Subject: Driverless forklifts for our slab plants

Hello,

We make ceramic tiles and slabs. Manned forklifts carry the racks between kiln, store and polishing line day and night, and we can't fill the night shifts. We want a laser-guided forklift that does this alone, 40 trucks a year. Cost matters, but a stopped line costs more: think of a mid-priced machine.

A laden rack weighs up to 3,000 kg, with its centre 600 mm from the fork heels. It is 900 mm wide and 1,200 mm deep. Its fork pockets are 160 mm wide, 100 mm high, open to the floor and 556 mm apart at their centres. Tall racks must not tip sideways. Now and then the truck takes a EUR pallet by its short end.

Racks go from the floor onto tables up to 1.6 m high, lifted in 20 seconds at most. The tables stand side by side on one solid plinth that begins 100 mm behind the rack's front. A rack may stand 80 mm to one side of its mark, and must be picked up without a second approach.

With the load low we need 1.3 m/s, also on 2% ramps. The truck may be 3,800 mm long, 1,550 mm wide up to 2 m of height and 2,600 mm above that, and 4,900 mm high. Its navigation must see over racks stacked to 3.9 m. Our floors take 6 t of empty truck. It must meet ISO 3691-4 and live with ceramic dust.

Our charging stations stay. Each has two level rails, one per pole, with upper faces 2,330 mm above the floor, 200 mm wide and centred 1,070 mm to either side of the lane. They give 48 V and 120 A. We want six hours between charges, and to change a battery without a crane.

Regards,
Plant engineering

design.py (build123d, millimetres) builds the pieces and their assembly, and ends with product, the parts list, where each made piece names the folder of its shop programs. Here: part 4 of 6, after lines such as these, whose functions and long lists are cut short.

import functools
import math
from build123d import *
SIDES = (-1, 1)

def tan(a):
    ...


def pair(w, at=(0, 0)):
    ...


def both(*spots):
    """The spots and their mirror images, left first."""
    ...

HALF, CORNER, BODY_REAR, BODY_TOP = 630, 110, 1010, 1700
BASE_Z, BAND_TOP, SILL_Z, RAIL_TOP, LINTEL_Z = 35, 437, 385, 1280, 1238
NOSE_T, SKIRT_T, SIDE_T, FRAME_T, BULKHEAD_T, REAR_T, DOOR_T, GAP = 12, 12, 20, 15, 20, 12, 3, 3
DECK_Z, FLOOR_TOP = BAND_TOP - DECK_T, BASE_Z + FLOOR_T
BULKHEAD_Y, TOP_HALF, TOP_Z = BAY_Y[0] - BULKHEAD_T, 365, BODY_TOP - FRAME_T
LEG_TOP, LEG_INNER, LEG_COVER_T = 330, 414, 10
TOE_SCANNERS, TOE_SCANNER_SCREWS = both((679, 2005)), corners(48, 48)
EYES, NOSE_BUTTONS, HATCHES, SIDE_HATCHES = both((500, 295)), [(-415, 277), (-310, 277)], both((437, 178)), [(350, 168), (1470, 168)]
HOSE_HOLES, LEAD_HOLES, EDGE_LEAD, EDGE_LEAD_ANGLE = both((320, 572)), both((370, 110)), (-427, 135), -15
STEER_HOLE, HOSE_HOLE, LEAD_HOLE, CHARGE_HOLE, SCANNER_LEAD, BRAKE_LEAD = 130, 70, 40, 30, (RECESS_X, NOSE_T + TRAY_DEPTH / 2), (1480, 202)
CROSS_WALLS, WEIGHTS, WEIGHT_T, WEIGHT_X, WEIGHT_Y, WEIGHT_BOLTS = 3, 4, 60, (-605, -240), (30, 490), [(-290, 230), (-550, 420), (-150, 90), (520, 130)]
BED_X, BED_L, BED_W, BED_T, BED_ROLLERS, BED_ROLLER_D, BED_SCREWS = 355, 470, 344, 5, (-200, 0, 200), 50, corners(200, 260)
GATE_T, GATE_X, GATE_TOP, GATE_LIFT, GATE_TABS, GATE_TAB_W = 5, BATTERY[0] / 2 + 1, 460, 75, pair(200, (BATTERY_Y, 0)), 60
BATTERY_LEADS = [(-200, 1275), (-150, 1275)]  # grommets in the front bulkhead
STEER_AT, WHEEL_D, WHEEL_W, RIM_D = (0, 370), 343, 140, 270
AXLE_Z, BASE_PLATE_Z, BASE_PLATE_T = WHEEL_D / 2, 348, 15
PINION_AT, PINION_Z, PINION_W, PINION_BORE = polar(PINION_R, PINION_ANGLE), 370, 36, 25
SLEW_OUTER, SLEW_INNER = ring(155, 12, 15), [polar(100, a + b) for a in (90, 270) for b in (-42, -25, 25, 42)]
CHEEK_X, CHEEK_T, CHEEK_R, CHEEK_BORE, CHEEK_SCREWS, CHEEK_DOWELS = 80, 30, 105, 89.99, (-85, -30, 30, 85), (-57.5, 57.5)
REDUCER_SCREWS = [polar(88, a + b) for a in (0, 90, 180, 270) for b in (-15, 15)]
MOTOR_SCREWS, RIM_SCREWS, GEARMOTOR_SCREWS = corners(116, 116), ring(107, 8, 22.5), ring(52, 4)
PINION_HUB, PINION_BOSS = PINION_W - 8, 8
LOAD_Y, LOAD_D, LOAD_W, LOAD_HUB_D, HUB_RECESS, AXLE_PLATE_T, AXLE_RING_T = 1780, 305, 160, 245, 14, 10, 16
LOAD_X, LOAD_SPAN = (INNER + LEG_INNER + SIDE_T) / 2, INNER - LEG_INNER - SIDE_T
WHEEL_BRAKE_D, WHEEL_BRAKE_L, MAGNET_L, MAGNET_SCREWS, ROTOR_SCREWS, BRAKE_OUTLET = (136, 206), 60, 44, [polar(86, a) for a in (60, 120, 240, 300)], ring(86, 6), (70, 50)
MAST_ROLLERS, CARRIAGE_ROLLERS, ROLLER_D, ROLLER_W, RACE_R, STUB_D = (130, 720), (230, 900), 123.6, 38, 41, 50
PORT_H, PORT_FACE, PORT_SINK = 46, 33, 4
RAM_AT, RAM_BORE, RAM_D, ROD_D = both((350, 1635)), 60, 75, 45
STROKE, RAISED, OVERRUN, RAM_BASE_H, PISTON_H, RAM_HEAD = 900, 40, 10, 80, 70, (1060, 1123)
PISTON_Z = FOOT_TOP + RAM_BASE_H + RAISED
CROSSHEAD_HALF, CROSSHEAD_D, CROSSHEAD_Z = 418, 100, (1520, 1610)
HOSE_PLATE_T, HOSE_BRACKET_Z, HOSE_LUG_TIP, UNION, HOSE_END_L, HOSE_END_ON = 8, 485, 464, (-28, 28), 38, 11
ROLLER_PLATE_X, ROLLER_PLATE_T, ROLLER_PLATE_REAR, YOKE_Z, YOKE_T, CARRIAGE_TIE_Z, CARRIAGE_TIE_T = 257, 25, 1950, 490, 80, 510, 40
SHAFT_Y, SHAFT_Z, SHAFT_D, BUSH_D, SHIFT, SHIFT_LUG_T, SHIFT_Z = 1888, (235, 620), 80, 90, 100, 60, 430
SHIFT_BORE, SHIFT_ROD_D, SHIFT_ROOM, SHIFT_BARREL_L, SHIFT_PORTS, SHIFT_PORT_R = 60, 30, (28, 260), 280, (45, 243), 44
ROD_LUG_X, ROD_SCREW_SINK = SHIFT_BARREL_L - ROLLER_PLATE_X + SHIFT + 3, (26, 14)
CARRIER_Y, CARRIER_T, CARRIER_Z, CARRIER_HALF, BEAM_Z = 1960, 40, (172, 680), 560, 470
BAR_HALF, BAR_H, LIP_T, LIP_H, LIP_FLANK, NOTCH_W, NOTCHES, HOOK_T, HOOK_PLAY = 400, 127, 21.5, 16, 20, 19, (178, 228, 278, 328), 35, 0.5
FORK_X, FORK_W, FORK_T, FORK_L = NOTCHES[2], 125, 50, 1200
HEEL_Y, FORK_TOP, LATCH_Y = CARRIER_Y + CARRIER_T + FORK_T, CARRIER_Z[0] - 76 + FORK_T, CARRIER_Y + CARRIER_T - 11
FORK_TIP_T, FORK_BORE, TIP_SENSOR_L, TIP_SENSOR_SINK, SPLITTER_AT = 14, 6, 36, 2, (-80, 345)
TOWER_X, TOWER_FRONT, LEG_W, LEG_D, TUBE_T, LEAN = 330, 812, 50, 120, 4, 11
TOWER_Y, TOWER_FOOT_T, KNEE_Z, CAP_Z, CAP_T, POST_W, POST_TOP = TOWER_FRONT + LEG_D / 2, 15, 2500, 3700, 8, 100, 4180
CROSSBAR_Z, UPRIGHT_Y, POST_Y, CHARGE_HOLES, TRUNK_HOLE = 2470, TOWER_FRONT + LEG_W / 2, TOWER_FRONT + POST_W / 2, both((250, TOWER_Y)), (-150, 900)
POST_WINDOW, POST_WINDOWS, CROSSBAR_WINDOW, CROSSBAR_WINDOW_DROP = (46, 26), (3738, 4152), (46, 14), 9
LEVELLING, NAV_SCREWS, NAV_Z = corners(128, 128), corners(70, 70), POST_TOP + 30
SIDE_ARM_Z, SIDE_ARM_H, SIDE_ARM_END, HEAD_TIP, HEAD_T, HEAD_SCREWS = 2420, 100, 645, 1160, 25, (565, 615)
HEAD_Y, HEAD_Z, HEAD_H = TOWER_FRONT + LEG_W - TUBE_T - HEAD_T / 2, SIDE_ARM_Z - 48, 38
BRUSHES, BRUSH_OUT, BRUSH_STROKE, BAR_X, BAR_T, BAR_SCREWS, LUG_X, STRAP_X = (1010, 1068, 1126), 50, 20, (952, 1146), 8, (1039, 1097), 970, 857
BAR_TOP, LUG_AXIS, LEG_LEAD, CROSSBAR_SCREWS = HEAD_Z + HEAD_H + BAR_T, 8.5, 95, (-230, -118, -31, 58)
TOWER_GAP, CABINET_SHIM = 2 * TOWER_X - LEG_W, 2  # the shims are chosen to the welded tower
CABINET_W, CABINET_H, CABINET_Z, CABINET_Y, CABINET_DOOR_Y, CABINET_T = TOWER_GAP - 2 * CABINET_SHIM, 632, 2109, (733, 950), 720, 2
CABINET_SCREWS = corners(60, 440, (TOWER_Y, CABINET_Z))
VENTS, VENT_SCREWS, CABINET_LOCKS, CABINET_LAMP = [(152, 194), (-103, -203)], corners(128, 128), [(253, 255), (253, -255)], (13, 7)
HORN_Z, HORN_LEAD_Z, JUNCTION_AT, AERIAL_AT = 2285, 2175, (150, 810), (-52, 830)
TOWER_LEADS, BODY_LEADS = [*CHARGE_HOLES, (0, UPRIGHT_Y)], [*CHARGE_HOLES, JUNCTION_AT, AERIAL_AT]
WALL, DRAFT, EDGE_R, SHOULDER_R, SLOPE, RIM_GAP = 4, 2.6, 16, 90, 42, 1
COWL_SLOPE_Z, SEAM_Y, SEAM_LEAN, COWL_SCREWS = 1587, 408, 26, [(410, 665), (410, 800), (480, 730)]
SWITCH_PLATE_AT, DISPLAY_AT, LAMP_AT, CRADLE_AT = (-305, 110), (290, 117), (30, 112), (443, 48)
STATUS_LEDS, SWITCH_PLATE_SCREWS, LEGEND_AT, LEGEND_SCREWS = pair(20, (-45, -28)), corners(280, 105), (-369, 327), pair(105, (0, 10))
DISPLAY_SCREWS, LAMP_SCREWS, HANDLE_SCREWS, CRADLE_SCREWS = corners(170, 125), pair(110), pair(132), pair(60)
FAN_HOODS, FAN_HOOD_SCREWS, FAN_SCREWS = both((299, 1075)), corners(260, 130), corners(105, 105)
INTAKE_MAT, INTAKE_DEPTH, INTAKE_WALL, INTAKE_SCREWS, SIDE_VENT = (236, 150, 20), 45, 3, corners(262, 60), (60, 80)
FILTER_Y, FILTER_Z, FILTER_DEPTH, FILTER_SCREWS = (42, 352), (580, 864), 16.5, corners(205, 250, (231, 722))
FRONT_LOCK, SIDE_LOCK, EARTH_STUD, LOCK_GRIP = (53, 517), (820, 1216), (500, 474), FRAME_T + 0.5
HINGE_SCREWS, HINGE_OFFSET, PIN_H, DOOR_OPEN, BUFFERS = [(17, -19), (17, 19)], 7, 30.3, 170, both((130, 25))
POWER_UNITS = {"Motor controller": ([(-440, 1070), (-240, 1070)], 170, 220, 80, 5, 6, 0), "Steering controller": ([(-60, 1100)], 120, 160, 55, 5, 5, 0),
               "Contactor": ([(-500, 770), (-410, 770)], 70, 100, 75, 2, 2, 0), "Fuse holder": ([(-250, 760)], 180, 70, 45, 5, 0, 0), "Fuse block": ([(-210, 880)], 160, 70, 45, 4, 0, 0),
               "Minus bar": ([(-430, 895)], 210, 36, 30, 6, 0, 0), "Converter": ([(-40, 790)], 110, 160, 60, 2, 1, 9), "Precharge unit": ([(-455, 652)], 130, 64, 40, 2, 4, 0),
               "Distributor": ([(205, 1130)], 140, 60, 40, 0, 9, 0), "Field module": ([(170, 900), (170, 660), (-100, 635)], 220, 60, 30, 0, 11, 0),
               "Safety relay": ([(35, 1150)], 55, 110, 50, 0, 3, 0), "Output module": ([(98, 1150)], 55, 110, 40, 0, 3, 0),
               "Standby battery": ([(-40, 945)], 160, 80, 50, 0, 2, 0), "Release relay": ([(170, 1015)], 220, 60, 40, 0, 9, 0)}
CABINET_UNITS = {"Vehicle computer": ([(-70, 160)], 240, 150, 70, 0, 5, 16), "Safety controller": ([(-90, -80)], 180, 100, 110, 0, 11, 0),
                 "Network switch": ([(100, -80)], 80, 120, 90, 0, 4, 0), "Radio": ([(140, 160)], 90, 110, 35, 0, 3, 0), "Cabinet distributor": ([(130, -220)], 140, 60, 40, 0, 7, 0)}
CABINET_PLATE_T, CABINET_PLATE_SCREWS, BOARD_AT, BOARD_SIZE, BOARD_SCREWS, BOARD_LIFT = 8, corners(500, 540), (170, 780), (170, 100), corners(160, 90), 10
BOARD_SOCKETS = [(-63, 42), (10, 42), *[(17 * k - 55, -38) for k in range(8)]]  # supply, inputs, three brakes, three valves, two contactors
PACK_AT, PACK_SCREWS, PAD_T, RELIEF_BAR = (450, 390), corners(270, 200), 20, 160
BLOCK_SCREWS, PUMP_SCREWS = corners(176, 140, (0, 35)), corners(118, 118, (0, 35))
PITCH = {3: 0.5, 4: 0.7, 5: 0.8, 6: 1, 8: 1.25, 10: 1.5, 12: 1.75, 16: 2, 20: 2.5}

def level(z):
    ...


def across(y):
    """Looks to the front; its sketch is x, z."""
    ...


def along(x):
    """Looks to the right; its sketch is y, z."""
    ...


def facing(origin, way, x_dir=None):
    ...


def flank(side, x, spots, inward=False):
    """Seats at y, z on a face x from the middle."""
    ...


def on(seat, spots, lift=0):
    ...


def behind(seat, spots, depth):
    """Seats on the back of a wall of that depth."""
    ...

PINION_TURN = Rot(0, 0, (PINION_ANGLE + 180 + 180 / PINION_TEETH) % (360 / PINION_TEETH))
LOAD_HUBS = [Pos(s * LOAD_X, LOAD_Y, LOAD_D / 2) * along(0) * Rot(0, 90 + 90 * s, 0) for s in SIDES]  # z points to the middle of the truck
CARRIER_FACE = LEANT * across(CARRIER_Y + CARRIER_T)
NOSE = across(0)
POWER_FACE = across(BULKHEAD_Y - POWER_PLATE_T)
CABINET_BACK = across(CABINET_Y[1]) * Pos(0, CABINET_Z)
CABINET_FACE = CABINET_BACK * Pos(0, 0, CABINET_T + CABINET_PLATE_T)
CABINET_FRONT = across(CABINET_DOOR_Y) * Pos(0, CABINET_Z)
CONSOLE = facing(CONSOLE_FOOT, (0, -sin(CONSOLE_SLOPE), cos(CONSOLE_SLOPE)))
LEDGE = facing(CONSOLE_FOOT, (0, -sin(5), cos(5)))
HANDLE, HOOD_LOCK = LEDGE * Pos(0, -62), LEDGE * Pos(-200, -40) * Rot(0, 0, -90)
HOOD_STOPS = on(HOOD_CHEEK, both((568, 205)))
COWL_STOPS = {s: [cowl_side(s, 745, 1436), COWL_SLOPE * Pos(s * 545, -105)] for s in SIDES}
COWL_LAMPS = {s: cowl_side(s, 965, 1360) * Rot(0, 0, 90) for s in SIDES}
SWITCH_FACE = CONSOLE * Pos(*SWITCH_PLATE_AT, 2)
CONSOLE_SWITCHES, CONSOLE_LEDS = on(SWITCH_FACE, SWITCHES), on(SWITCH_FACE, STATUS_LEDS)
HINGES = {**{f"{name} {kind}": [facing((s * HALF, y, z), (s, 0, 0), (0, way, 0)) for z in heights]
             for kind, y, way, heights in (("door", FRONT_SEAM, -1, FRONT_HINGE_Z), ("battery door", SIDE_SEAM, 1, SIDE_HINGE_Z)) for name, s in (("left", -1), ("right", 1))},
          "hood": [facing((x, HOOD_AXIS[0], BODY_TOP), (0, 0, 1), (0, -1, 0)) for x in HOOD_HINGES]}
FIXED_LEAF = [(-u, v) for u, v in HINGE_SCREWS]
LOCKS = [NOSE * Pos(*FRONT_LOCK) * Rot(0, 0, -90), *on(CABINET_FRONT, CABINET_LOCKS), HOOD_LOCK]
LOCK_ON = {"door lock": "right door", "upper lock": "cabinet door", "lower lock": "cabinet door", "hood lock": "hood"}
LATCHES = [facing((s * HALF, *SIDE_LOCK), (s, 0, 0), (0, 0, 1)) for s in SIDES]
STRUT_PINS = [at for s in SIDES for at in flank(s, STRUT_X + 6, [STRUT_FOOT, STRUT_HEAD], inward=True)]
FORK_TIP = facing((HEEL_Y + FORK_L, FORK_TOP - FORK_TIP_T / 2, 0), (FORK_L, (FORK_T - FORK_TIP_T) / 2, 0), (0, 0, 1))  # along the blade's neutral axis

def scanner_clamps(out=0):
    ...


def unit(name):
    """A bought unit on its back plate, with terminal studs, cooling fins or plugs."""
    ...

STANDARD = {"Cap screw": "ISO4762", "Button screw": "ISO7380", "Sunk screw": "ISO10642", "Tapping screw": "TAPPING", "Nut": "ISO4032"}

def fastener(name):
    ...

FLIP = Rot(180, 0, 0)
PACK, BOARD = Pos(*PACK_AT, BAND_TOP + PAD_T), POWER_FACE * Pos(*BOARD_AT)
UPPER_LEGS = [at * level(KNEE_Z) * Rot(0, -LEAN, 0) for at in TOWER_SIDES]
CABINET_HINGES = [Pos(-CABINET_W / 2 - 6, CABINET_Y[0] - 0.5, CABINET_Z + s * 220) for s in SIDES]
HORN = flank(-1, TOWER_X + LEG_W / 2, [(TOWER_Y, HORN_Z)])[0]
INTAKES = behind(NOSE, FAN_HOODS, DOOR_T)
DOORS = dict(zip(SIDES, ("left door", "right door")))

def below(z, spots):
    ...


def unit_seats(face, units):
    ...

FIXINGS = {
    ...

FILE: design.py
    "navigation": ("Button screw M6x16", "frame", behind(Pos(0, POST_Y, NAV_Z), NAV_SCREWS, 6)),
    "levelling": ("Cap screw M6x30", "frame", on(Pos(0, POST_Y, NAV_Z), LEVELLING)),
    "heads": ("Button screw M8x20", "frame", behind(across(TOWER_FRONT + LEG_W), both(*[(x, SIDE_ARM_Z) for x in HEAD_SCREWS]), 0)),
    "bar washers": ("Wide washer", "frame", below(HEAD_Z, both(*[(x, HEAD_Y) for x in BAR_SCREWS]))),
    "bars": ("Cap screw M6x50", "frame", below(HEAD_Z - 1.6, both(*[(x, HEAD_Y) for x in BAR_SCREWS]))),
    "lugs": ("Cap screw M8x10", "frame", on(level(BAR_TOP + 3), both((LUG_X, HEAD_Y)))),
    "crossbar": ("Button screw M5x10", "frame", on(across(TOWER_FRONT), [(x, CROSSBAR_Z) for x in CROSSBAR_SCREWS])),
    "cabinet units": ("Cap screw M5x10", "frame", unit_seats(CABINET_FACE, CABINET_UNITS)),
    "cabinet plate": ("Button screw M6x12", "frame", behind(CABINET_BACK, CABINET_PLATE_SCREWS, 0)),
    "leg nuts": ("Rivet nut", "frame", [at for s in SIDES for at in flank(s, TOWER_GAP / 2, CABINET_SCREWS, True)] + [HORN]),
    "cabinet": ("Button screw M8x20", "frame", [at for s in SIDES for at in flank(s, CABINET_W / 2 - CABINET_T, CABINET_SCREWS, True)]),
    "hinge washer": ("Pin washer", "frame", [CABINET_HINGES[1] * level(PIN_H)]),
    "hinge screw": ("Cap screw M3x6", "frame", [CABINET_HINGES[1] * level(PIN_H + 0.8)]),
    "vents": ("Button screw M4x8", "cabinet door", [at for spot in on(CABINET_FRONT, VENTS) for at in behind(spot, VENT_SCREWS, CABINET_T)]),
    "cabinet locks": ("Lock nut", "cabinet door", [at * level(-CABINET_T) * FLIP for at in LOCKS[1:3]]),
    **{f"{lock} screw": ("Button screw M5x10", lock, behind(seat, [(0, 0)], LOCK_GRIP + 4)) for lock, seat in zip(LOCK_ON, LOCKS)},
    "cabinet lamp": ("Panel nut", "cabinet door", behind(CABINET_FRONT, [CABINET_LAMP], CABINET_T)),
    "nose buttons": ("Panel nut", "frame", behind(NOSE, NOSE_BUTTONS, NOSE_T)),
    "cowl washers": ("Wide washer", "frame", on(level(BODY_TOP), both(*COWL_SCREWS))),
    "cowls": ("Button screw M6x12", "frame", on(level(BODY_TOP + 1.6), both(*COWL_SCREWS))),
    "steering grommet": ("Steering grommet", "frame", on(level(BAND_TOP), [STEER_AT])),
    "hose grommets": ("Hose grommet", "frame", on(level(BAND_TOP), HOSE_HOLES)),
    "lead grommets": ("Lead grommet", "frame", on(level(BAND_TOP), [SCANNER_LEAD, *LEAD_HOLES])),
    "charge grommets": ("Charge grommet", "frame", on(level(BODY_TOP), CHARGE_HOLES)),
    "brake grommets": ("Wall grommet", "frame", [at for s in SIDES for at in flank(s, LEG_INNER + SIDE_T, [BRAKE_LEAD])]),
    "battery grommets": ("Wall grommet", "frame", on(across(BULKHEAD_Y), BATTERY_LEADS)),
    "top grommet": ("Top grommet", "frame", on(level(BODY_TOP), [TRUNK_HOLE])),
    "crossbar grommets": ("Tube grommet", "frame", below(CROSSBAR_Z - LEG_W / 2, TOWER_LEADS) + [at * along(LEG_W / 2) * Pos(0, LEG_LEAD) for at in UPPER_LEGS]),
    "post grommets": ("Window grommet", "frame", on(across(TOWER_FRONT), [(0, z) for z in POST_WINDOWS])),
    "horn grommet": ("Horn grommet", "frame", flank(-1, TOWER_X + LEG_W / 2, [(TOWER_Y, HORN_LEAD_Z)])),
    "cabinet grommets": ("Sheet grommet", "frame", on(level(CABINET_Z + CABINET_H / 2), TOWER_LEADS) + below(CABINET_Z - CABINET_H / 2, BODY_LEADS)),
    "trunk grommet": ("Trunk grommet", "frame", below(CABINET_Z - CABINET_H / 2, [TRUNK_HOLE])),
    "hood stops": ("Panel nut", "hood", [at * level(-WALL) * FLIP for at in HOOD_STOPS]),
    "console switches": ("Panel nut", "hood", [at * level(-WALL - 2) * FLIP for at in CONSOLE_SWITCHES]),
    "switch plate": ("Button screw M4x12", "hood", on(SWITCH_FACE, SWITCH_PLATE_SCREWS)),
    "switch plate nuts": ("Nut M4", "hood", behind(SWITCH_FACE, SWITCH_PLATE_SCREWS, WALL + 2)),
    "leds": ("Status LED", "hood", CONSOLE_LEDS),
    "led nuts": ("Nut M6", "hood", behind(SWITCH_FACE, STATUS_LEDS, WALL + 2)),
    "console": ("Button screw M4x10", "hood", [at for spot, spots in ((DISPLAY_AT, DISPLAY_SCREWS), (LAMP_AT, LAMP_SCREWS), (CRADLE_AT, CRADLE_SCREWS)) for at in behind(CONSOLE * Pos(*spot), spots, WALL)]),
    "handle": ("Button screw M6x16", "hood", behind(HANDLE, HANDLE_SCREWS, WALL)),
    "hood washers": ("Hinge washer", "hood", [at for hinge in HINGES["hood"] for at in behind(hinge, HINGE_SCREWS, WALL)]),
    "hood lock": ("Lock nut", "hood", behind(HOOD_LOCK, [(0, 0)], WALL)),
    "strut nuts": ("Nut M8", "hood", [at * level(-4) * FLIP for at in STRUT_PINS[1::2]]),
    "right door lock": ("Lock nut", "right door", [LOCKS[0] * level(-DOOR_T) * FLIP]),
}
for name, seats in HINGES.items():
    FIXINGS[f"{name} posts"] = ("Button screw M5x16", "frame", [at for seat in seats for at in on(seat, FIXED_LEAF, 5)])
    FIXINGS[f"{name} leaves"] = ("Button screw M5x16", name, [at for seat in seats for at in on(seat, HINGE_SCREWS, 5)])
    FIXINGS[f"{name} nuts"] = ("Nut M5", name, [at for seat in seats for at in behind(seat, HINGE_SCREWS, WALL + 1.2 if name == "hood" else DOOR_T)])
for k, (s, door) in enumerate(DOORS.items()):
    side, fan, stud = door.split()[0], NOSE * Pos(*FAN_HOODS[k]), [(s * EARTH_STUD[0], EARTH_STUD[1])]
    FIXINGS[f"{side} brake rotor"] = ("Cap screw M8x100", f"{side} load wheel", behind(LOAD_HUBS[k], ROTOR_SCREWS, LOAD_W / 2 - HUB_RECESS))
    FIXINGS[f"{side} brake magnet"] = ("Sunk screw M8x20", "frame", on(LOAD_HUBS[k], MAGNET_SCREWS, LOAD_SPAN / 2))
    FIXINGS[f"{side} cowl stops"] = ("Panel nut", "frame", [at * level(-WALL) * FLIP for at in COWL_STOPS[s]])
    FIXINGS[f"{side} cowl lamp"] = ("Button screw M4x10", "frame", behind(COWL_LAMPS[s], LAMP_SCREWS, WALL))
    FIXINGS[f"{side} latch"] = ("Lock nut", f"{side} battery door", [LATCHES[k] * level(-DOOR_T) * FLIP])
    FIXINGS[f"{side} tongue"] = ("Button screw M5x10", f"{side} latch", behind(LATCHES[k], [(0, 0)], LOCK_GRIP + 4))
    FIXINGS[f"{side} fan"] = ("Button screw M4x12", door, behind(INTAKES[k], FAN_SCREWS, -INTAKE_DEPTH))
    FIXINGS[f"{side} intake"] = ("Button screw M4x8", door, on(INTAKES[k], INTAKE_SCREWS, INTAKE_WALL))
    FIXINGS[f"{side} fan hood"] = ("Tapping screw 4.2x16", door, behind(fan, FAN_HOOD_SCREWS, DOOR_T))
    FIXINGS[f"{side} filter"] = ("Button screw M4x25", door, flank(s, HALF + FILTER_DEPTH, FILTER_SCREWS))
    FIXINGS[f"{side} filter spacers"] = ("Filter spacer", door, flank(s, HALF, FILTER_SCREWS))
    FIXINGS[f"{side} filter nuts"] = ("Nut M4", door, flank(s, HALF - DOOR_T, FILTER_SCREWS, True))
    FIXINGS[f"{side} earth"] = ("Button screw M5x10", door, on(NOSE, stud))
    FIXINGS[f"{side} earth nut"] = ("Nut M5", door, behind(NOSE, stud, DOOR_T))


def copies(piece, places):
    return [at * piece for at in places]


def fasteners(name, piece=None):
    return copies(piece or fastener(name), [at for kind, _, seats in FIXINGS.values() if kind == name for at in seats])


def units(name):
    face, table = (POWER_FACE, POWER_UNITS) if name in POWER_UNITS else (CABINET_FACE, CABINET_UNITS)
    return copies(unit(name), on(face, table[name][0]))


# ---- Parts list
S355, S235, DC01, C45, ALUMINIUM = "structural steel S355", "mild steel S235", "steel DC01", "steel C45", "aluminium 5052-H32"
WHITE, BLACK, GREY = "white paint", "black paint", "#5c5f62 paint"
MADE = [
    (S355, WHITE, "Nose, Side plate, Floor, Deck, Front bulkhead, Rear bulkhead, Cross wall, Battery floor, Outrigger wall, Outrigger cover, Well wall, Well cover, "
                  "Side frame, Top rail, Tower gusset, Top plate, Cowl lug, Door stop, Hood keeper, Strut lug, Bumper shelf, Bumper rail, Scanner arm, Battery guide, Toe shelf, Socket shelf"),
    (S235, WHITE, "Tower foot, Lower leg, Upper leg, Crossbar, Middle upright, Tower cap, Post, Post plate, Side arm"),
    (DC01, WHITE, "Hatch, Cabinet, Cabinet keeper, Cabinet door, Left door, Right door, Door lap, Battery door"),
    ("ABS", "white plastic", "Hood, Left cowl, Right cowl"),
    (S355, BLACK, "Base plate, Wheel cheek, Brake cheek, Drive rim, Load hub, Axle plate, Outer upright, Inner upright, Mast cheek, Mast heel, Carriage stop, Mast foot, Mast tie, Tie gusset, Inner tie, Mast ear, Crosshead, Crosshead pad, "
                  "Roller stub, Roller plate, Carriage tie, Hose lug, Hose tab, Chain lug, Shift lug, Rod lug, Fork carrier"),
    (S235, BLACK, "Ballast plate, Deck weight, Nose weight, Hose bracket, Levelling plate"),
    (DC01, BLACK, "Scanner tray, Recess bezel, Filter cover, Cable guard"),
    (S355, GREY, "Arm plate, Arm tube"),
    (DC01, GREY, "Skirt grille"),
    (DC01, "zinc steel", "Mast shim, Cabinet shim"),
    (S235, "zinc steel", "Stop post, Nut strip, Pin cap, Shaft cap, Strut bracket, Scanner bracket, Roller bed, Battery gate"),
    (C45, "blackened steel", "Load axle, Axle spacer, Sheave, Pulley axle"),
    ("hardened shaft steel", "chrome", "Guide shaft"),
    ("alloy steel 42CrMo4", "blackened steel", "Steering pinion, Sheave pin, Mast pin"),
    ("phenolic laminate", "#7a5230 plastic", "Shift bush"),
    ("copper", "copper", "Collector bar"),
    ("acetal (POM)", "black plastic", "Hose pulley, Collector head"),
    ("PA12", "#b4b6b8 plastic", "Fan hood, Intake box"),
    (ALUMINIUM, "aluminium", "Rating plate, Warning plate, Switch plate, Power plate, Cabinet plate"),
    (ALUMINIUM, BLACK, "Legend plate"),
    ("aluminium 6061-T6", "aluminium", "Levelling sleeve"),
    ("FR4", "green", "Interface board"),
]
STEEL, RUBBER, PLASTIC, ALLOY = ("steel", "zinc steel"), ("rubber", "black rubber"), ("ABS", "black plastic"), ("aluminium", "dark grey paint")
BRIGHT, PAINTED = ("steel", "steel"), ("steel", BLACK)
# What is bought: its name, material and finish, then each of its pieces with its grams.
BOUGHT = [
    ("safety contact edge 55 x 20, bowed, 8k2", RUBBER, {"Front contact edge": 1300}),
    ("safety contact edge 55 x 20, 8k2", RUBBER, {"Side contact edge": 1900}),
    ("carrier rail 30 x 8 for a contact edge, bowed", ("aluminium", "aluminium"), {"Front carrier rail": 410}),
    ("carrier rail 30 x 8 for a contact edge", ("aluminium", "aluminium"), {"Side carrier rail": 600}),
    ("safety laser scanner 190 degrees, 24 V 8 W", ("aluminium", "#a8a8a0 paint"), {"Safety scanner": 1400}),
    ("safety laser scanner 270 degrees, 24 V 8 W", ("aluminium", "#d8c020 paint"), {"Rear scanner": 1200}),
    ("compact safety laser scanner 80 x 80 x 95, 270 degrees, 5 m, 24 V 6 W", ("aluminium", "#d8c020 paint"), {"Toe scanner": 800}),
    ("fork-tip photocell M8 x 1, 24 V", STEEL, {"Tip sensor": 14}),
    ("sensor splitter, three M8 sockets", PLASTIC, {"Sensor splitter": 50}),
    ("inductive safety switch 40 x 40, two outputs, range 4 to 20, 24 V", ("ABS", "#d8c020 plastic"), {"Height switch": 220}),
    ("navigation laser scanner 360 degrees, 24 V 36 W", ("aluminium", "#707478 paint"), {"Navigation scanner": 1900}),
    ("navigation laser scanner 360 degrees, 24 V 36 W", PLASTIC, {"Navigation head": 500}),
    ("spring-loaded swivel castor 180 x 70, polyurethane, 12 kN", STEEL, {"Castor plate": 3200, "Castor fork": 4200, "Castor wheel": 5200}),
    ("eye bolt DIN 580 M16", STEEL, {"Towing eye": 290}),
    ("slewing bearing 368 x 150, module 4, 90 teeth, sealed", BRIGHT, {"Slewing ring": 15000, "Slewing race": 11000}),
    ("planetary hub reducer 30:1, 1400 N m, oil bath", PAINTED, {"Reducer housing": 12000, "Reducer carrier": 13000, "Reducer sun": 1000}),
    ("press-on tyre 343 x 140, polyurethane on a steel band", ("polyurethane", "#b06a28 rubber"), {"Drive tyre": 10500}),
    ("press-on tyre 305 x 160, Vulkollan on a steel band, 4,000 kg at 6 km/h", ("polyurethane", "#b06a28 rubber"), {"Load tyre": 10300}),
    ("spring-applied multi-disc wheel brake 206 x 136 x 60, 24 V 30 W, 650 N m", PAINTED, {"Wheel brake magnet": 5600, "Wheel brake rotor": 2400}),
    ("conveyor roller 50 x 334, spindle tapped M8, 3 kN", STEEL, {"Roller spindle": 480, "Battery roller": 1250}),
    ("dowel pin ISO 8734 10 x 30", BRIGHT, {"Dowel": 18}),
    ("dowel pin with a draw thread ISO 8735 10 x 45", BRIGHT, {"Cheek dowel": 25}),
    ("ball bearing 6210-2RS", BRIGHT, {"Hub bearing inner": 190, "Hub bearing outer": 270}),
    ("ball bearing 6310-2RS", BRIGHT, {"Load bearing inner": 430, "Load bearing outer": 640}),
    ("sheave roller bearing NNF 5008, 40 x 68 x 38, sealed", BRIGHT, {"Sheave bearing inner": 230, "Sheave bearing outer": 310}),
    ("traction servo motor 48 V 6.5 kW, 2500 rpm, with encoder", ALLOY, {"Traction stator": 19000, "Traction rotor": 7000}),
    ("spring-applied disc brake 24 V 50 W, 40 N m, with hand release by two screws", PAINTED, {"Brake magnet": 7000, "Brake disc": 500}),
    ("servo gearmotor 48 V 750 W, planetary 50:1, with absolute encoder", ALLOY, {"Steering gearmotor": 6500, "Steering shaft": 700}),
    ("parallel key DIN 6885 A 8 x 7 x 32", BRIGHT, {"Steering key": 13}),

    ("parallel key DIN 6885 A 6 x 6 x 25", BRIGHT, {"Motor key": 7}),
    ("parallel key DIN 6885 A 8 x 7 x 25", BRIGHT, {"Brake key": 10}),
    ("spacer ring 50 x 62 x 16, ground", BRIGHT, {"Axle ring": 130}),
    ("wide washer ISO 7093 M3", STEEL, {"Pin washer": 0.35}),
    ("end washer 9 x 34 x 3", STEEL, {"End washer": 20}),
    ("wide washer ISO 7093 M6", STEEL, {"Wide washer": 3}),
    ("actuator magnet 30 x 20 x 4", PLASTIC, {"Switch magnet": 9}),
    ("grommet 24 for 2 mm sheet", RUBBER, {"Sheet grommet": 3}),
    ("grommet 40 for 2 mm sheet", RUBBER, {"Trunk grommet": 5}),
    ("sleeve grommet 130 x 25", RUBBER, {"Steering grommet": 48}),
    ("sleeve grommet 70 x 25", RUBBER, {"Hose grommet": 25}),
    ("sleeve grommet 40 x 25", RUBBER, {"Lead grommet": 14}),
    ("sleeve grommet 40 x 15", RUBBER, {"Top grommet": 10}),
    ("sleeve grommet 30 x 15", RUBBER, {"Charge grommet": 7}),
    ("sleeve grommet 30 x 20", RUBBER, {"Wall grommet": 8}),
    ("sleeve grommet 24 x 10", RUBBER, {"Toe grommet": 4}),
    ("sleeve grommet 24 x 50", RUBBER, {"Tube grommet": 14}),
    ("sleeve grommet 16 x 54", RUBBER, {"Horn grommet": 9}),
    ("inductive switch M12 x 1, 24 V", STEEL, {"Steering switch": 45}),
    (f"combined mast bearing {STUB_D} x {ROLLER_D} x {ROLLER_W} with eccentric side-thrust roller, sealed", BRIGHT, {"Roller race": 1050, "Mast roller": 1950}),
    ("leaf chain anchor M20 for BL644", PAINTED, {"Chain anchor": 750}),
    ("bulkhead union ISO 8434-1 12S, M20 x 1.5", STEEL, {"Hose fitting": 140}),
    ("crimped hose end DKOS 12S with swivel nut M20 x 1.5", STEEL, {"Hose end": 65}),
    ("cable gland M20 x 1.5, long thread, for 12 mm cable", ("brass", "steel"), {"Cable gland": 60}),
    ("wiper 80 x 90 x 7, NBR in a steel case", ("rubber NBR", "black rubber"), {"Shaft wiper": 25}),
    ("draw-wire encoder 3 m, CAN, 24 V", ALLOY, {"Height encoder": 1100}),
    ("magnetic switch 24 V", PLASTIC, {"Mast switch": 150}),
    ("photoelectric load sensor 24 V", PLASTIC, {"Load sensor": 120}),
    ("draw-wire encoder 500 mm, 4 to 20 mA, 24 V, with a loop-through socket", ALLOY, {"Shift encoder": 400}),
    (f"single-acting mast cylinder {RAM_BORE}/{ROD_D} x {STROKE}, 250 bar, honed, with wear rings and wiper", PAINTED, {"Ram barrel": 16800, "Piston rod": 13600}),
    ("rolled carriage bar 127 x 40, ISO 2328 class 3, notched", PAINTED, {"Upper bar": 30000}),
    ("rolled carriage bar 127 x 40, ISO 2328 class 3, with removal slot", PAINTED, {"Lower bar": 29300}),
    ("fork latch, sprung pin 16, M20 x 1.5", STEEL, {"Fork latch": 170}),
    ("sprung charging brush M14 x 1, 60 A, 25 N, stroke 20", ("brass", "brass"), {"Brush holder": 35, "Brush": 45}),
    ("cable lug DIN 46235 8 - 50", ("copper", "copper"), {"Cable lug": 35}),
    ("stainless band clip 16", ("stainless steel", "steel"), {"Head strap": 18}),
    ("hose-burst valve G1/2 with face seal", STEEL, {"Burst valve": 140}),
    ("grease nipple DIN 71412 A M6", STEEL, {"Grease nipple": 3}),
    ("flush blind rivet nut M8", STEEL, {"Rivet nut": 6}),
    ("spacer sleeve 4.5 x 8 x 15", STEEL, {"Filter spacer": 4}),
    ("wide washer ISO 7093 M5", STEEL, {"Hinge washer": 2}),
    ("cable entry grommet 46 x 26", RUBBER, {"Window grommet": 12}),
    (f"hydraulic cylinder {SHIFT_BORE}/{SHIFT_ROD_D} x {2 * SHIFT}, double-acting", PAINTED, {"Shift barrel": 3800, "Shift rod": 1900}),
    ("forged fork 125 x 50 x 1200, ISO 2328 class 3, deep-drilled for a tip sensor", ("steel", "#303032 paint"), {"Fork": 76000}),
    ("oil tank 15 l with return filter", PAINTED, {"Oil tank": 18000}),
    (f"valve block with gear pump 17 l/min, relief {RELIEF_BAR} bar, check valve, pressure sensor, 24 V lift and shift valves, proportional lowering valve and hand lowering valve", BRIGHT, {"Valve block": 21000}),
    ("pump motor 48 V 5 kW", PAINTED, {"Pump motor": 28000}),
    ("rubber mount 40 x 20 with two M8 studs", RUBBER, {"Pack pad": 75}),
    ("lead-acid traction battery 48 V 620 Ah, DIN 43531 C", ("steel", "dark grey paint"), {"Battery": 939000}),
    ("motor controller 48 V 350 A, CAN, key-switch input, safe speed limit, safe torque off", ALLOY, {"Motor controller": 3800}),
    ("steering controller 48 V 70 A, CAN, key-switch input, safe torque off", ALLOY, {"Steering controller": 1200}),
    ("contactor 48 V 400 A with mirror contact, coil 24 V 13 W", PLASTIC, {"Contactor": 900}),
    ("fuse holder, one inlet, with a 250 A, a 160 A, a 16 A and a 10 A fuse", PLASTIC, {"Fuse holder": 650}),
    ("fuse block, one inlet, with a 200 A, a 160 A and a 50 A fuse", PLASTIC, {"Fuse block": 600}),
    ("insulated bus bar 400 A, six studs", PLASTIC, {"Minus bar": 550}),
    ("24 V distributor with eight electronic fuses, 1 to 16 A", PLASTIC, {"Distributor": 320}),
    ("precharge unit 48 V: key-switch relay 10 A, precharge relay and 10 ohm 100 W resistor, coils 24 V", ALLOY, {"Precharge unit": 450}),
    ("safety relay 24 V, two force-guided contacts in series, 16 A, off-delay 1 s", ("ABS", "#d8c020 plastic"), {"Safety relay": 400}),
    ("safe output module 24 V on the safety bus, eight contacts on a 10-pole socket", ("ABS", "#d8c020 plastic"), {"Output module": 250}),
    ("standby battery 24 V 3 Ah, 10 A, LiFePO4, with charger, protection and thermistor", PLASTIC, {"Standby battery": 1000}),
    ("relay module 24 V, seven changeover contacts 6 A, with a hand latch", PLASTIC, {"Release relay": 450}),
    ("24 V distributor with six electronic fuses, 1 to 12 A", PLASTIC, {"Cabinet distributor": 280}),
    ("isolated converter 48 V to 24 V, 500 W", ALLOY, {"Converter": 1300}),
    ("battery socket 320 A, DIN 43589", PLASTIC, {"Battery socket": 600}),
    ("battery plug 320 A, DIN 43589, with pull handle", PLASTIC, {"Battery plug": 650}),
    ("safe field module 24 V, eight fused M12 sockets", ("ABS", "#d8c020 plastic"), {"Field module": 450}),
    ("fanless vehicle computer 24 V 40 W", ALLOY, {"Vehicle computer": 2600}),
    ("safety controller 24 V, two-channel", ("ABS", "#d8c020 plastic"), {"Safety controller": 900}),
    ("Ethernet switch 24 V", ALLOY, {"Network switch": 450}),
    ("5 GHz radio 24 V", ALLOY, {"Radio": 400}),
    ("5 GHz dome aerial", ("ABS", "white plastic"), {"Aerial": 150}),
    ("junction box 240 x 80 with terminals", ("ABS", "#909294 plastic"), {"Junction box": 500}),
    ("horn with flashing lamp 24 V 8 W", ("ABS", "#a0a2a4 plastic"), {"Horn": 400}),
    ("emergency stop button 22 mm, two contacts, with collar", ("PC", "#b8302a plastic"), {"Stop button": 110}),
    ("guarded push button 22 mm, 24 V", ("PC", "#85888a plastic"), {"Release button": 90}),
    ("push button 22 mm, 24 V", PLASTIC, {"Push button": 45}),
    ("selector switch 22 mm, 24 V", PLASTIC, {"Selector": 55}),
    ("pilot lamp 22 mm, 24 V LED", PLASTIC, {"Pilot lamp": 50}),
    ("touch display 7 inch, 24 V 8 W", ("ABS", "#606366 plastic"), {"Display": 600}),
    ("signal lamp 24 V LED", ("PC", "#404244 plastic"), {"Signal lamp": 60}),
    ("panel LED 24 V in a threaded M6 holder", STEEL, {"Status LED": 3}),
    ("cradle for the hand control, with its socket", ("ABS", "white plastic"), {"Cradle": 110}),
    ("bow handle 132", ("PA6", "black plastic"), {"Handle": 70}),
    ("louvred filter vent 142", ("ABS", "#b4b6b8 plastic"), {"Vent": 180}),
    ("fan 120 x 38, 24 V 7 W, 150 m3/h, with speed signal and finger guard", PLASTIC, {"Fan": 300}),
    ("filter mat G3", ("foam", "black foam"), {"Filter mat": 30}),
    ("filter mat G3, 236 x 150 x 20", ("foam", "black foam"), {"Intake mat": 20}),
    ("screw-on hinge 54 x 60", ("zinc", "#8a8c8e paint"), {"Fixed leaf": 75, "Moving leaf": 60}),
    ("weld-on hinge 60", ("steel", WHITE), {"Hinge pin": 27, "Hinge socket": 16}),
    ("quarter-turn lock 20", ("zinc", BLACK), {"Lock housing": 45, "Lock spindle": 14}),
    ("quarter-turn latch 20 with grip", ("zinc", BLACK), {"Latch housing": 130, "Latch spindle": 14}),
    ("lock tongue 42 on a 7 square", STEEL, {"Lock tongue": 26}),
    ("gas strut 18/8, 80 N", PAINTED, {"Strut tube": 200, "Strut rod": 150}),
    ("shoulder screw ISO 7379 10 x 12", STEEL, {"Strut pin": 20}),
    ("rubber buffer M6", RUBBER, {"Hood buffer": 20}),
    ("hexagon standoff M3 x 10", ("brass", "brass"), {"Standoff": 2}),
    ("panel nut M22 x 1.5", ("PA6", "black plastic"), {"Panel nut": 3}),
    ("panel nut M20 x 1.5", STEEL, {"Lock nut": 12}),
]


def thread(male, d, z0, z1, spots=((0, 0),), pitch=None, seat=Location()):
    return [{"male": male, "d": d, "pitch": pitch or PITCH[d], "from": list((seat * Pos(u, v, z0)).position), "to": list((seat * Pos(u, v, z1)).position)} for u, v in spots]


TAPPED, STUD = functools.partial(thread, False), functools.partial(thread, True)
THREADS = {
    "Safety scanner": [t for at in scanner_clamps() for t in TAPPED(5, 0, -12, seat=at)],
    "Roller spindle": [t for s in SIDES for t in TAPPED(8, s * (BED_W / 2 - BED_T), s * (BED_W / 2 - BED_T - 16))],
    "Wheel brake rotor": TAPPED(8, 0, 15, ROTOR_SCREWS),
    "Wheel brake magnet": TAPPED(8, WHEEL_BRAKE_L, WHEEL_BRAKE_L - 15, MAGNET_SCREWS),
    "Navigation scanner": TAPPED(6, 0, 14, NAV_SCREWS),
    "Towing eye": STUD(16, 0, -27),
    "Slewing ring": TAPPED(12, DECK_Z, DECK_Z - 32, SLEW_OUTER),
    "Reducer housing": TAPPED(10, -CHEEK_X, -62, REDUCER_SCREWS),
    "Reducer carrier": TAPPED(10, 0, -20, RIM_SCREWS),
    "Steering shaft": TAPPED(8, PINION_Z - BASE_PLATE_Z + PINION_HUB - 0.5, PINION_Z - BASE_PLATE_Z + PINION_HUB - 20.5),
    "Steering switch": STUD(12, 0, -60, pitch=1),
    "Chain anchor": STUD(20, -YOKE_T - 28, 26),
    "Hose fitting": STUD(20, UNION[0], 0, pitch=1.5) + STUD(20, 12, UNION[1], pitch=1.5),
    "Hose end": TAPPED(20, -HOSE_END_ON, 0, pitch=1.5),
    "Cable gland": STUD(20, -15, 0, pitch=1.5),
    "Toe scanner": TAPPED(5, 0, 10, TOE_SCANNER_SCREWS),
    "Tip sensor": STUD(8, 0, -TIP_SENSOR_L, pitch=1),
    "Status LED": STUD(6, 0, -18),
    "Burst valve": STUD(20.96, -12, 0, pitch=1.814),
    "Grease nipple": STUD(6, 0, -6),
    "Rivet nut": TAPPED(8, 0, -16),
    "Ram barrel": TAPPED(12, 0, 26) + TAPPED(20.96, -PORT_SINK, -24, [(0, PORT_H)], 1.814, across(-RAM_D / 2)),
    "Piston rod": TAPPED(16, CROSSHEAD_Z[0] - PISTON_Z, CROSSHEAD_Z[0] - PISTON_Z - 40),
    "Fork": TAPPED(20, 0, -HOOK_T, pitch=1.5, seat=facing((LATCH_Y, CARRIER_Z[1] + HOOK_T, 0), (0, 1, 0))) + TAPPED(8, 0, -TIP_SENSOR_SINK - TIP_SENSOR_L, pitch=1, seat=FORK_TIP),
    "Fork latch": STUD(20, 0, 5 - HOOK_T, pitch=1.5),
    "Brush holder": STUD(14, 0, -BAR_T - 4, pitch=1),
    "Hinge pin": TAPPED(3, PIN_H, PIN_H - 8),
    "Shift barrel": TAPPED(16, 0, 22),
    "Shift rod": TAPPED(16, ROLLER_PLATE_X + ROD_LUG_X, ROLLER_PLATE_X + ROD_LUG_X - 26),
    "Oil tank": TAPPED(8, 306, 291, BLOCK_SCREWS),
    "Valve block": TAPPED(8, 396, 376, PUMP_SCREWS),
    **{name: TAPPED(5, -LOCK_GRIP - 3.9, -5) for name in ("Lock spindle", "Latch spindle")},
    "Aerial": TAPPED(5, 0, 12, pair(44)),
    "Junction box": TAPPED(5, 0, 12, pair(190)),
    "Horn": STUD(8, 0, -10),
    **{name: STUD(22, 0, -22, pitch=1.5) for name in ("Stop button", "Release button", "Push button", "Selector", "Pilot lamp")},
    **{name: STUD(20, 0, 1 - LOCK_GRIP, pitch=1.5) for name in ("Lock housing", "Latch housing")},
    "Panel nut": TAPPED(22, 0, 5, pitch=1.5),
    "Lock nut": TAPPED(20, 0, 5, pitch=1.5),
    "Display": TAPPED(4, 0, 9, DISPLAY_SCREWS),
    "Signal lamp": TAPPED(4, 0, 8, LAMP_SCREWS),
    "Cradle": TAPPED(4, 0, 9, CRADLE_SCREWS),
    "Handle": TAPPED(6, 0, 14, HANDLE_SCREWS),
    "Vent": TAPPED(4, 0, 7, VENT_SCREWS),
    "Fan": TAPPED(4, 0, 38, FAN_SCREWS),
    "Strut pin": STUD(8, 0, -13),
    "Pack pad": STUD(8, 0, -23) + STUD(8, PAD_T, PAD_T + 23),
    "Hood buffer": STUD(6, 0, -10),
    "Standoff": STUD(3, 0, -6) + TAPPED(3, BOARD_LIFT, 3),
}


def parts_list():
    pieces = {name: {"folder": name.lower().replace(" ", "_"), "material": material, "finish": finish} for material, finish, names in MADE for name in names.split(", ")}
    pieces.update({name: {"bought": sold_as, "material": material, "finish": finish, "grams": grams} for sold_as, (material, finish), parts in BOUGHT for name, grams in parts.items()})
    for name, *_ in FIXINGS.values():
        kind, size = name.rsplit(" ", 1)
        if kind in STANDARD:
            pieces[name] = {"bought": f"{STANDARD[kind]} {size}"}
    for name, threads in THREADS.items():
        pieces[name]["threads"] = threads
    return pieces


# ---- Names of copies, joins and steps of assembly
X, Y, Z = Vector(1, 0, 0), Vector(0, 1, 0), Vector(0, 0, 1)
NAMES = ("left", "right")


def each(names, last=2, first=1):
    return [f"{name}-{k}" for name in names.split(", ") for k in range(first, last + 1)]


def one(names, k=1):
    return each(names, k, k)


def fixing(key):
    """The copies of one set of fasteners, each with its seat."""
    piece, _, seats = FIXINGS[key]
    earlier = list(FIXINGS)[:list(FIXINGS).index(key)]
    start = sum(len(FIXINGS[k][2]) for k in earlier if FIXINGS[k][0] == piece)
    return list(zip(each(piece, start + len(seats), start + 1), seats))


def body(name, *groups):
    return {name: [c for group in groups for c in group] + [c for key in FIXINGS if FIXINGS[key][1] == name for c, _ in fixing(key)]}


def joined(kind, these, those):
    """Each of these to each of those."""
    return [[a, b, kind] for a in these for b in those]


def paired(kind, these, those):
    return [[a, b, kind] for a, b in zip(these, those)]


def hinge(name, base, seat, axis=None, **words):
    return {"name": name, "type": "hinge", "on": base, "moves": name, "at": list(seat.position), "axis": list(axis or Plane(seat).z_dir), **words}


def slide(name, base, at, axis, span, **words):
    return {"name": name, "type": "slide", "on": base, "moves": name, "at": list(at), "axis": list(axis), "range": list(span), **words}


def put(names, way=None, travel=0, **words):
    return [{"put": names, **({"from": list(way), "travel": travel} if way else {}), **words}]


def led(names, *moves):
    return put(names, path=[list(move) for move in moves])


def in_turn(names, way, travel):
    return [step for name in names for step in put([name], way, travel)]


def outside(names, travel, way=1):
    """The left half from the left, the right half from the right."""
    return put(names[:len(names) // 2], -X * way, travel) + put(names[len(names) // 2:], X * way, travel)


def seated(names, seats, travel, *onward):
    """Each along its seat's normal; those that come the same way share a step."""
    ways = {}
    for name, seat in zip(names, seats):
        ways.setdefault(tuple(round(v, 5) for v in Plane(seat).z_dir), []).append(name)
    return [step for way, some in ways.items() for step in (led(some, Vector(way) * travel, *onward) if onward else put(some, Vector(way), travel))]


def screw(keys, travel=0, *onward):
    steps = []
    for key in keys.split(", "):
        size = FIXINGS[key][0].split()[-1]
        steps += seated(*zip(*fixing(key)), travel or (float(size.split("x")[1]) + 2 if "x" in size else 50), *onward)
    return steps


def group(name, steps, way, travel=0):
    """Built aside, then put in one move or along a path."""
    return [{"group": name, "steps": steps}, *(put([f"@{name}"], way, travel) if travel else led([f"@{name}"], *way))]


def chassis_steps():
    return [
        *put(one("Floor")), *outside(each("Side plate"), 50), *in_turn(one("Rear bulkhead") + each("Cross wall", CROSS_WALLS) + one("Battery floor"), Z, 1700), *put(each("Outrigger wall"), Z, 1700),
        *in_turn(one("Well wall, Well cover"), Z, 1700), *put(one("Scanner arm"), Y, 450), *put(each("Outrigger cover"), Z, 1700), *put(each("Toe shelf"), Y, 50),
        *put(one("Nose"), -Y, 450), *outside(each("Side frame"), 50),
        *put(one("Deck"), Z, 1300), *put(one("Front bulkhead"), Z, 1300), *put(each("Battery guide"), Z, 1300), *put(one("Socket shelf"), Z, 500),
        *put(one("Top rail"), -Y, 450), *put(each("Strut lug"), -Y, 120), *put(each("Tower gusset"), Z, 450), *put(one("Top plate"), Z, 50),
        *outside(each("Cowl lug"), 300), *put(one("Door stop, Hood keeper"), -Y, 60), *in_turn(one("Bumper shelf, Bumper rail"), -Y, 200)]


def drive_steps():
    """Each cheek takes its dowels on the press table. The cheeks close round the wheel, and the base plate comes down on all four dowels."""
    dowelled = lambda cheek, dowel, way, travel: group(cheek.lower(), [*put(one(cheek)), *put(each(dowel), Z, 50)], way, travel)
    return [
        *put(one("Reducer housing, Reducer carrier, Reducer sun")), *dowelled("Wheel cheek", "Dowel", -X, 50), *screw("reducer"),
        *group("drive wheel", [*put(one("Drive rim")), *put(one("Drive tyre"), X, 150)], X, 250), *screw("rim"),
        *put(one("Hub bearing inner, Hub bearing outer"), X, 80), *dowelled("Brake cheek", "Cheek dowel", X, 80),
        *group("base plate", [*put(one("Base plate")), *put(one("Cable guard"), -Z, 30), *screw("guard")], Z, 60), *screw("cheek, brake cheek"), *put(one("Slewing ring, Slewing race"), Z, 60), *screw("race"),
        *group("traction motor", [*put(one("Traction stator, Traction rotor")), *put(one("Motor key"), -Y, 90)], -X, 80), *screw("motor"),
        *group("steering motor", [*put(one("Steering gearmotor, Steering shaft")), *seated(one("Steering key"), [PINION_TURN * along(0)], 60)], -Z, 420), *screw("gearmotor", 360),
        *put(one("Steering pinion"), Z, 60), *screw("pinion washer, pinion", 60),
        *put(one("Brake key"), Y, 120), *put(one("Brake magnet, Brake disc"), X, 60), *screw("brake")]


def load_wheel_steps(k):
    side, out = NAMES[k - 1], X * SIDES[k - 1]
    ends = lambda names, travel: put(one(names, 2 * k - 1), out, travel) + put(one(names, 2 * k), -out, travel)
    outer_bearing, inner_bearing = ends("Load bearing inner, Load bearing outer", 50)
    return [*put(one("Load hub", k)), *put(one("Load tyre", k), X, 170), outer_bearing, *put(one("Axle spacer", k), -out, 130), inner_bearing, *put(one("Load axle", k), X, 190), *ends("Axle ring", 40),
            *put(one("Wheel brake magnet, Wheel brake rotor", k), -out, 80), *screw(f"{side} brake rotor"), *ends("Axle plate", 30), *screw(f"{side} brake magnet")]


def bed_steps(k):
    screws = fixing("bed rollers")[6 * k - 6:6 * k]
    return [*put(one("Roller bed", k)), *[step for n in (2, 1, 0) for step in put(one("Roller spindle, Battery roller", 3 * k - n), Z, 60)], *seated(*zip(*screws), 20)]


def mast_steps():
    up, rearward = Plane(CARRIER_FACE).y_dir, -Plane(CARRIER_FACE).z_dir
    rollers = lambda first: [step for names in ("Roller stub", "Roller race, Mast roller") for n in range(4) for step in put(one(names, first + n), X * SIDES[n // 2], 100)]
    outer = [*put(one("Mast foot")), *put(each("Outer upright"), Y, 170), *put(each("Mast cheek"), -Y, 150), *put(each("Mast heel"), Y, 60), *put(one("Mast tie"), -Y, 200), *put(each("Tie gusset"), -Y, 200),
             *put(one("Hose bracket"), -Y, 200)]
    inner = [*put(one("Crosshead")), *put(each("Crosshead pad"), Y, 50), *put(each("Inner upright"), Y, 50), *put(one("Inner tie") + each("Mast ear"), -Y, 200),
             *rollers(1), *outside(each("Sheave pin"), 70), *screw("sheave pins"), *put(each("Switch magnet"), -Y, 200)]
    carrier = [*put(one("Fork carrier")), *put(one("Upper bar"), up, 140), *put(one("Lower bar"), -up, 30), *put(each("Shift lug", 4) + one("Rod lug"), -rearward, 50), *put(each("Arm tube"), rearward, 50),
               *outside(each("Shift bush", 4), 450), *outside(each("Shaft wiper", 8), 60), *screw("nipples"), *put(one("Sensor splitter"), -rearward, 150), *screw("splitter")]
    carriage = [*put(one("Carriage tie")), *outside(each("Roller plate"), 50), *outside(one("Hose lug, Chain lug"), 50), *put(one("Hose tab"), -X, 50), *rollers(5), *put(one("Shift encoder"), -Z, 350), *screw("shift encoder"),
                *put(one("Shift barrel, Shift rod"), Y, 100), *screw("shift barrel"), *group("fork carrier", carrier, Y, 190),
                *put(each("Guide shaft"), -X, 900), *outside(each("Shaft cap", 4), 300), *screw("shafts, shaft caps"), *screw("shift rod", 55, -Y * 250)]
    return [
        *group("outer mast", outer, Z, 1650), *put(each("Mast shim"), Y, 400), *screw("mast, axles inside"), *outside(each("Mast pin", 4), 100, -1), *put(one("Rear scanner"), Y, 450), *screw("rear scanner"),
        *put(one("Height encoder"), Y, 400), *put(each("Mast switch") + one("Height switch"), Y, 400), *screw("height encoder, mast switches, height switch"),
        *[step for k in (1, 2) for step in put(one("Ram barrel, Piston rod", k), Z, 1400)], *screw("rams"), *led(each("Burst valve"), -Y * 200, Z * 1400),
        *group("inner mast", inner, Z, 1650), *screw("rods"), *group("carriage", carriage, Z, 1800), *put(each("Carriage stop"), Z, 130), *screw("carriage stops"),
        *[step for k, s in enumerate(SIDES, 1) for step in led(one("Fork", k), -X * s * FORK_X, up * (LIP_H + 2), rearward * 120)], *screw("fork latches, tip sensors", 60),
        *put(one("Load sensor"), rearward, 1300), *screw("load sensor"), *outside(each("Arm plate"), 100), *screw("arm roots"), *put(each("Nut strip"), rearward, 1300), *screw("arm tubes"),
        *[step for k, s in enumerate(SIDES, 1) for step in group(f"sheave {k}", [*put(one("Sheave", k)), *put(one("Sheave bearing inner, Sheave bearing outer", k), X * s, 50)], X * s, 250)],
        *outside(each("Pin cap"), 200), *group("pulleys", [*put(one("Pulley axle")), *in_turn(each("Hose pulley", 3)[::-1], X, 150)], -X, 200), *screw("pulleys, sheave"),
        *[step for k, (nut, _) in enumerate(fixing("fixed anchors above") + fixing("lifted anchors above"), 1) for step in group(f"anchor {k}", [*put(one("Chain anchor", k)), *put([nut], -Z, 130)], [Z * 150, X * SIDES[1 - k % 2] * 300])],
        *screw("fixed anchors below, lifted anchors below", 95),
        *put(each("Hose fitting", 4) + each("Cable gland"), Z, 50), *screw("hose nuts, lifted hose nuts, hose ends, lifted hose ends")]


def tower_steps():
    return [
        *put(one("Crossbar")), *outside(each("Lower leg"), 50), *put(each("Tower foot"), -Z, 50), *put(each("Upper leg") + one("Middle upright"), Z, 50),
        *in_turn(one("Tower cap, Post, Post plate"), Z, 50), *outside(each("Side arm"), 50), *screw("crossbar grommets, post grommets, leg nuts, crossbar", 60)]


def cabinet_steps():
    return [
        *put(one("Cabinet")), *put(each("Hinge pin"), -X, 30), *put(each("Cabinet keeper"), -Y, 30), *screw("cabinet grommets, trunk grommet"),
        *put(one("Cabinet plate"), -Y, 250), *screw("cabinet plate"),
        *put(one("Vehicle computer, Safety controller, Network switch, Radio, Cabinet distributor"), -Y, 250), *screw("cabinet units")]


def cabinet_door_steps():
    return [*put(one("Cabinet door")), *put(each("Hinge socket"), -X, 30), *put(each("Vent") + one("Pilot lamp"), -Y, 60), *screw("vents, cabinet lamp"),
            *[step for k in (2, 3) for step in put(one("Lock housing, Lock spindle", k), -Y, 30)], *screw("cabinet locks"), *put(each("Lock tongue", 3, 2), Y, 30), *screw("upper lock screw, lower lock screw")]


def hinge_copies(name):
    k = 2 * list(HINGES).index(name)
    return each("Fixed leaf", k + 2, k + 1), each("Moving leaf", k + 2, k + 1)


def hinges_on(name, way):
    return [step for leaves in zip(*hinge_copies(name)) for step in put(list(leaves), way, 30)] + screw(f"{name} leaves")


def door_steps(k):
    side, s = NAMES[k - 1], SIDES[k - 1]
    lock = [*put(one("Lock housing, Lock spindle"), -Y, 30), *screw("right door lock"), *put(one("Lock tongue"), Y, 450), *screw("door lock screw")]
    intake = [*put(one("Intake box", k)), *put(one("Fan", k), Y, 50), *screw(f"{side} fan", 60), *put(one("Intake mat", k), -Y, 30)]
    return [*put(one(f"{side.title()} door")), *(lock if s > 0 else put(one("Door lap"), Y, 450)), *put(one("Fan hood", k), -Y, 30), *screw(f"{side} fan hood"),
            *group(f"{side} intake", intake, Y, 450), *screw(f"{side} intake, {side} earth, {side} earth nut"), *screw(f"{side} filter spacers"), *in_turn(one("Filter mat, Filter cover", k), X * s, 80),
            *screw(f"{side} filter, {side} filter nuts"), *hinges_on(f"{side} door", X * s), *screw(f"{side} door nuts")]


def battery_door_steps(k):
    side, s = NAMES[k - 1], SIDES[k - 1]
    return [*put(one("Battery door", k)), *put(one("Latch housing, Latch spindle", k), X * s, 30), *screw(f"{side} latch"), *hinges_on(f"{side} battery door", X * s), *screw(f"{side} battery door nuts")]


def cowl_steps(k):
    side, s = NAMES[k - 1], SIDES[k - 1]
    return [*put(one(f"{side.title()} cowl")), *seated(each("Stop button", 2 * k + 2, 2 * k + 1) + one("Signal lamp", k + 1), [*COWL_STOPS[s], COWL_LAMPS[s]], 60), *screw(f"{side} cowl stops, {side} cowl lamp")]


def hood_steps():
    face = Plane(CONSOLE).z_dir
    return [*put(one("Hood")), *put(each("Strut bracket"), -face, 100), *put(one("Switch plate, Display, Signal lamp, Cradle"), face, 60), *put(each("Push button, Selector", 3), face, 60),
            *seated(each("Stop button") + one("Handle"), [*HOOD_STOPS, HANDLE], 60), *screw("hood stops, console switches, switch plate, switch plate nuts, leds, led nuts, console, handle"),
            *put(one("Lock housing, Lock spindle", 4), Plane(LEDGE).z_dir, 40), *screw("hood lock"), *hinges_on("hood", Z), *screw("hood washers, hood nuts")]


def assembly_steps():
    both_sides = lambda name, steps, way, travel: [step for k, s in enumerate(SIDES, 1) for step in group(f"{NAMES[k - 1]} {name}", steps(k), way(s), travel)]
    power = [*put(one("Power plate")), *put(each("Motor controller, Contactor") + each("Field module", 3) + one("Steering controller, Fuse holder, Fuse block, Minus bar, Converter, Distributor") + each("Standoff", 4), -Y, 30),
             *put(one("Precharge unit, Safety relay, Output module, Standby battery, Release relay"), -Y, 100), *put(one("Interface board"), -Y, 100), *screw("power units, board")]
    under_hood = [-Z * 330, -Y * 500]
    scanner = [*put(one("Scanner bracket")), *put(one("Safety scanner"), -Y, 80), *screw("scanner clamp")]
    navigation = [*put(one("Navigation scanner, Navigation head")), *put(one("Levelling plate"), -Z, 30), *screw("navigation")]
    return [
        *chassis_steps(), *screw("steering grommet, hose grommets, lead grommets", 100, -Y * 700), *screw("charge grommets, top grommet, battery grommets"), *screw("brake grommets", 40, Y * 120, -Z * 250),
        *[step for k in (2, 4, 6) for step in put(each("Ballast plate", k, k - 1), -Z, 400)], *screw("ballast, ballast nuts"),
        *both_sides("castor", lambda k: put(one("Castor plate, Castor fork, Castor wheel", k)), lambda s: -Z, 260), *screw("castors", 260),
        *both_sides("load wheel", load_wheel_steps, lambda s: -Z, 320), *screw("axles outside, toe grommets"), *put(each("Toe scanner"), Y, 100), *screw("toe scanners"),
        *put(each("Towing eye, Release button, Hatch") + one("Rating plate, Legend plate, Recess bezel"), -Y, 200), *outside(each("Skirt grille", 4), 30), *outside(each("Hatch", 6, 3), 30),
        *screw("eye nuts, nose buttons, legend, hatches, grilles, bezel, post plugs"),
        *put(one("Scanner tray"), -Z, 400), *screw("tray"), *screw("tray nuts", 170, -Y * 300), *group("scanner", scanner, -Y, 350), *screw("scanner"),
        *group("drive module", drive_steps(), -Z, 420), *put(each("Stop post"), -Z, 420), *screw("slewing ring, posts"), *put(each("Steering switch"), Z, 80),
        *group("power plate", power, [-Y * 100, -Z * 30, -Y * 700]), *screw("power plate"),
        *[step for name in each("Deck weight", WEIGHTS) for step in led([name], Z * 30, -Y * 650)],
        *put(each("Pack pad", 4), Z, 30), *group("power pack", [*put(one("Oil tank")), *in_turn(one("Valve block, Pump motor"), Z, 120), *screw("valve block, pump", 330)], [Z * 40, -Y * 700]), *screw("pack"),
        *[step for name in each("Nose weight", WEIGHTS) for step in led([name], Z * 60, -Y * 400)], *screw("weights"),
        *mast_steps(),
        *put(one("Junction box, Aerial"), Z, 50), *screw("boxes", 600, -X * 1000), *group("tower", tower_steps(), Z, 300), *screw("right tower foot", 600, -X * 1000), *screw("left tower foot", 350, X * 120, -Z * 250, -X * 1000),
        *group("cabinet", cabinet_steps(), -Y, 250), *put(each("Cabinet shim", 4), Y, 150), *screw("cabinet", 60, -Y * 250),
        *group("cabinet door", cabinet_door_steps(), [Z * 34, -Y * 100]), *screw("hinge washer, hinge screw", 20),
        *screw("horn grommet", 60), *put(one("Horn"), -X, 30), *outside(each("Collector head"), 120), *outside(each("Head strap"), 330), *put(each("Collector bar"), Z, 30), *screw("heads, bar washers, bars"),
        *[step for k in range(1, 7) for step in put(one("Brush holder, Brush", k), Z, 110)], *put(each("Cable lug"), Z, 30), *screw("lugs"),
        *put(each("Levelling sleeve", 4), Z, 30), *group("navigation", navigation, Z, 50), *screw("levelling"),
        *[step for k, s in enumerate(SIDES, 1) for step in group(f"bed {k}", bed_steps(k), [Z * 60, X * s * 600])], *screw("beds", 90, -X * 1300),
        *led(one("Battery socket"), -Z * 30, -X * 450), *screw("battery socket", 70, -X * 450),
        *led(one("Battery gate", 2), Z * GATE_LIFT, X * 100), *put(one("Battery"), -X, 1300), *led(one("Battery gate"), Z * GATE_LIFT, -X * 100), *put(one("Battery plug"), -X, 300),
        *both_sides("battery door", battery_door_steps, lambda s: X * s, 60), *screw("left battery door posts, right battery door posts"),
        *seated(each("Lock tongue", 6, 5), [at * FLIP for at in LATCHES], 30, Z * 600), *screw("left tongue, right tongue", 30, Z * 600),
        *both_sides("cowl", cowl_steps, lambda s: Z, 450), *screw("cowl washers, cowls"), *put(each("Hood buffer"), Z, 30),
        *group("hood", hood_steps(), Vector(0, -0.6, 0.8), 700), *screw("hood posts"),
        *led(one("Lock tongue", 4), Plane(LEDGE).z_dir * -6, Y * 50, -Z * 150, -Y * 400), *screw("hood lock screw", 12, -Z * 150, -Y * 400),
        *[step for k in (1, 2) for step in led(one("Strut tube, Strut rod", k), *under_hood)],
        *seated(each("Strut pin", 4), STRUT_PINS, 60, *under_hood), *screw("strut nuts", 15, *under_hood),
        *both_sides("door", door_steps, lambda s: X * s, 750), *screw("left door posts, right door posts"), *put(each("Warning plate"), -Y, 200),
        *put(one("Front carrier rail"), -Y, 200), *outside(each("Side carrier rail"), 50), *screw("front edge, side edges"), *put(one("Front contact edge"), -Y, 200), *outside(each("Side contact edge"), 50)]


# ---- Chains, hoses and cables but for those on the mast and the tower
RED, SHEATH = "#a02020 rubber", "black rubber"


def cable(d, *way, finish=SHEATH, bend=0):
    """Runs straight from corner to corner; a body's name hands it over to that body."""
    rider, points, through = "frame", [], []
    for item in way:
        if isinstance(item, str):
            rider = item
        elif not points or (Vector(item) - points[-1][1]).length > 0.01:
            points.append((rider, Vector(item)))
    ways = [(b - a).normalized() for (_, a), (_, b) in zip(points, points[1:])]
    for (rider, p), before, after in zip(points, [ways[0], *ways], [*ways, ways[-1]]):
        lead = (bend or 3.5 * d) * tan(before.get_angle(after) / 2)
        for spot, heading in ((p - before * lead, before), (p + after * lead, after)):
            if not through or (spot - Vector(through[-1][1])).length > 0.1:
                through.append([rider, list(spot), list(heading)])
    return {"d": d, "finish": finish, "through": through}


def terminal(name, k, copy=0, stud=False):
    face, table = (POWER_FACE, POWER_UNITS) if name in POWER_UNITS else (CABINET_FACE, CABINET_UNITS)
    spots, w, h, d, studs, plugs, _ = table[name]
    across_it, high, out = ((k + 0.5) / studs, 18 - h / 2, d + 10) if stud else ((k + 0.5) / plugs, h / 2 - 22, d + 8)
    return (face * Pos(*spots[copy]) * Pos(w * (across_it - 0.5), high, out)).position


def into(end, layer):
    """The last corner before a terminal, and the terminal."""
    return Vector(end.X, layer, end.Z), end


def out_of(end, layer):
    return into(end, layer)[::-1]


def stem(seat, *depths):
    return [(seat * level(-depth)).position for depth in depths]


def board_socket(k):
    return (BOARD * Pos(*BOARD_SOCKETS[k], BOARD_LIFT + 1.6)).position


def duct(side, u, v, top=560):
    """Down through the deck, under the battery, and up through the well cover."""
    x, y = HOSE_HOLES[side > 0]
    return [(x + u, y + v, top), (x + u, y + v, 215 + v), (x + u, 1370 - v, 215 + v)]
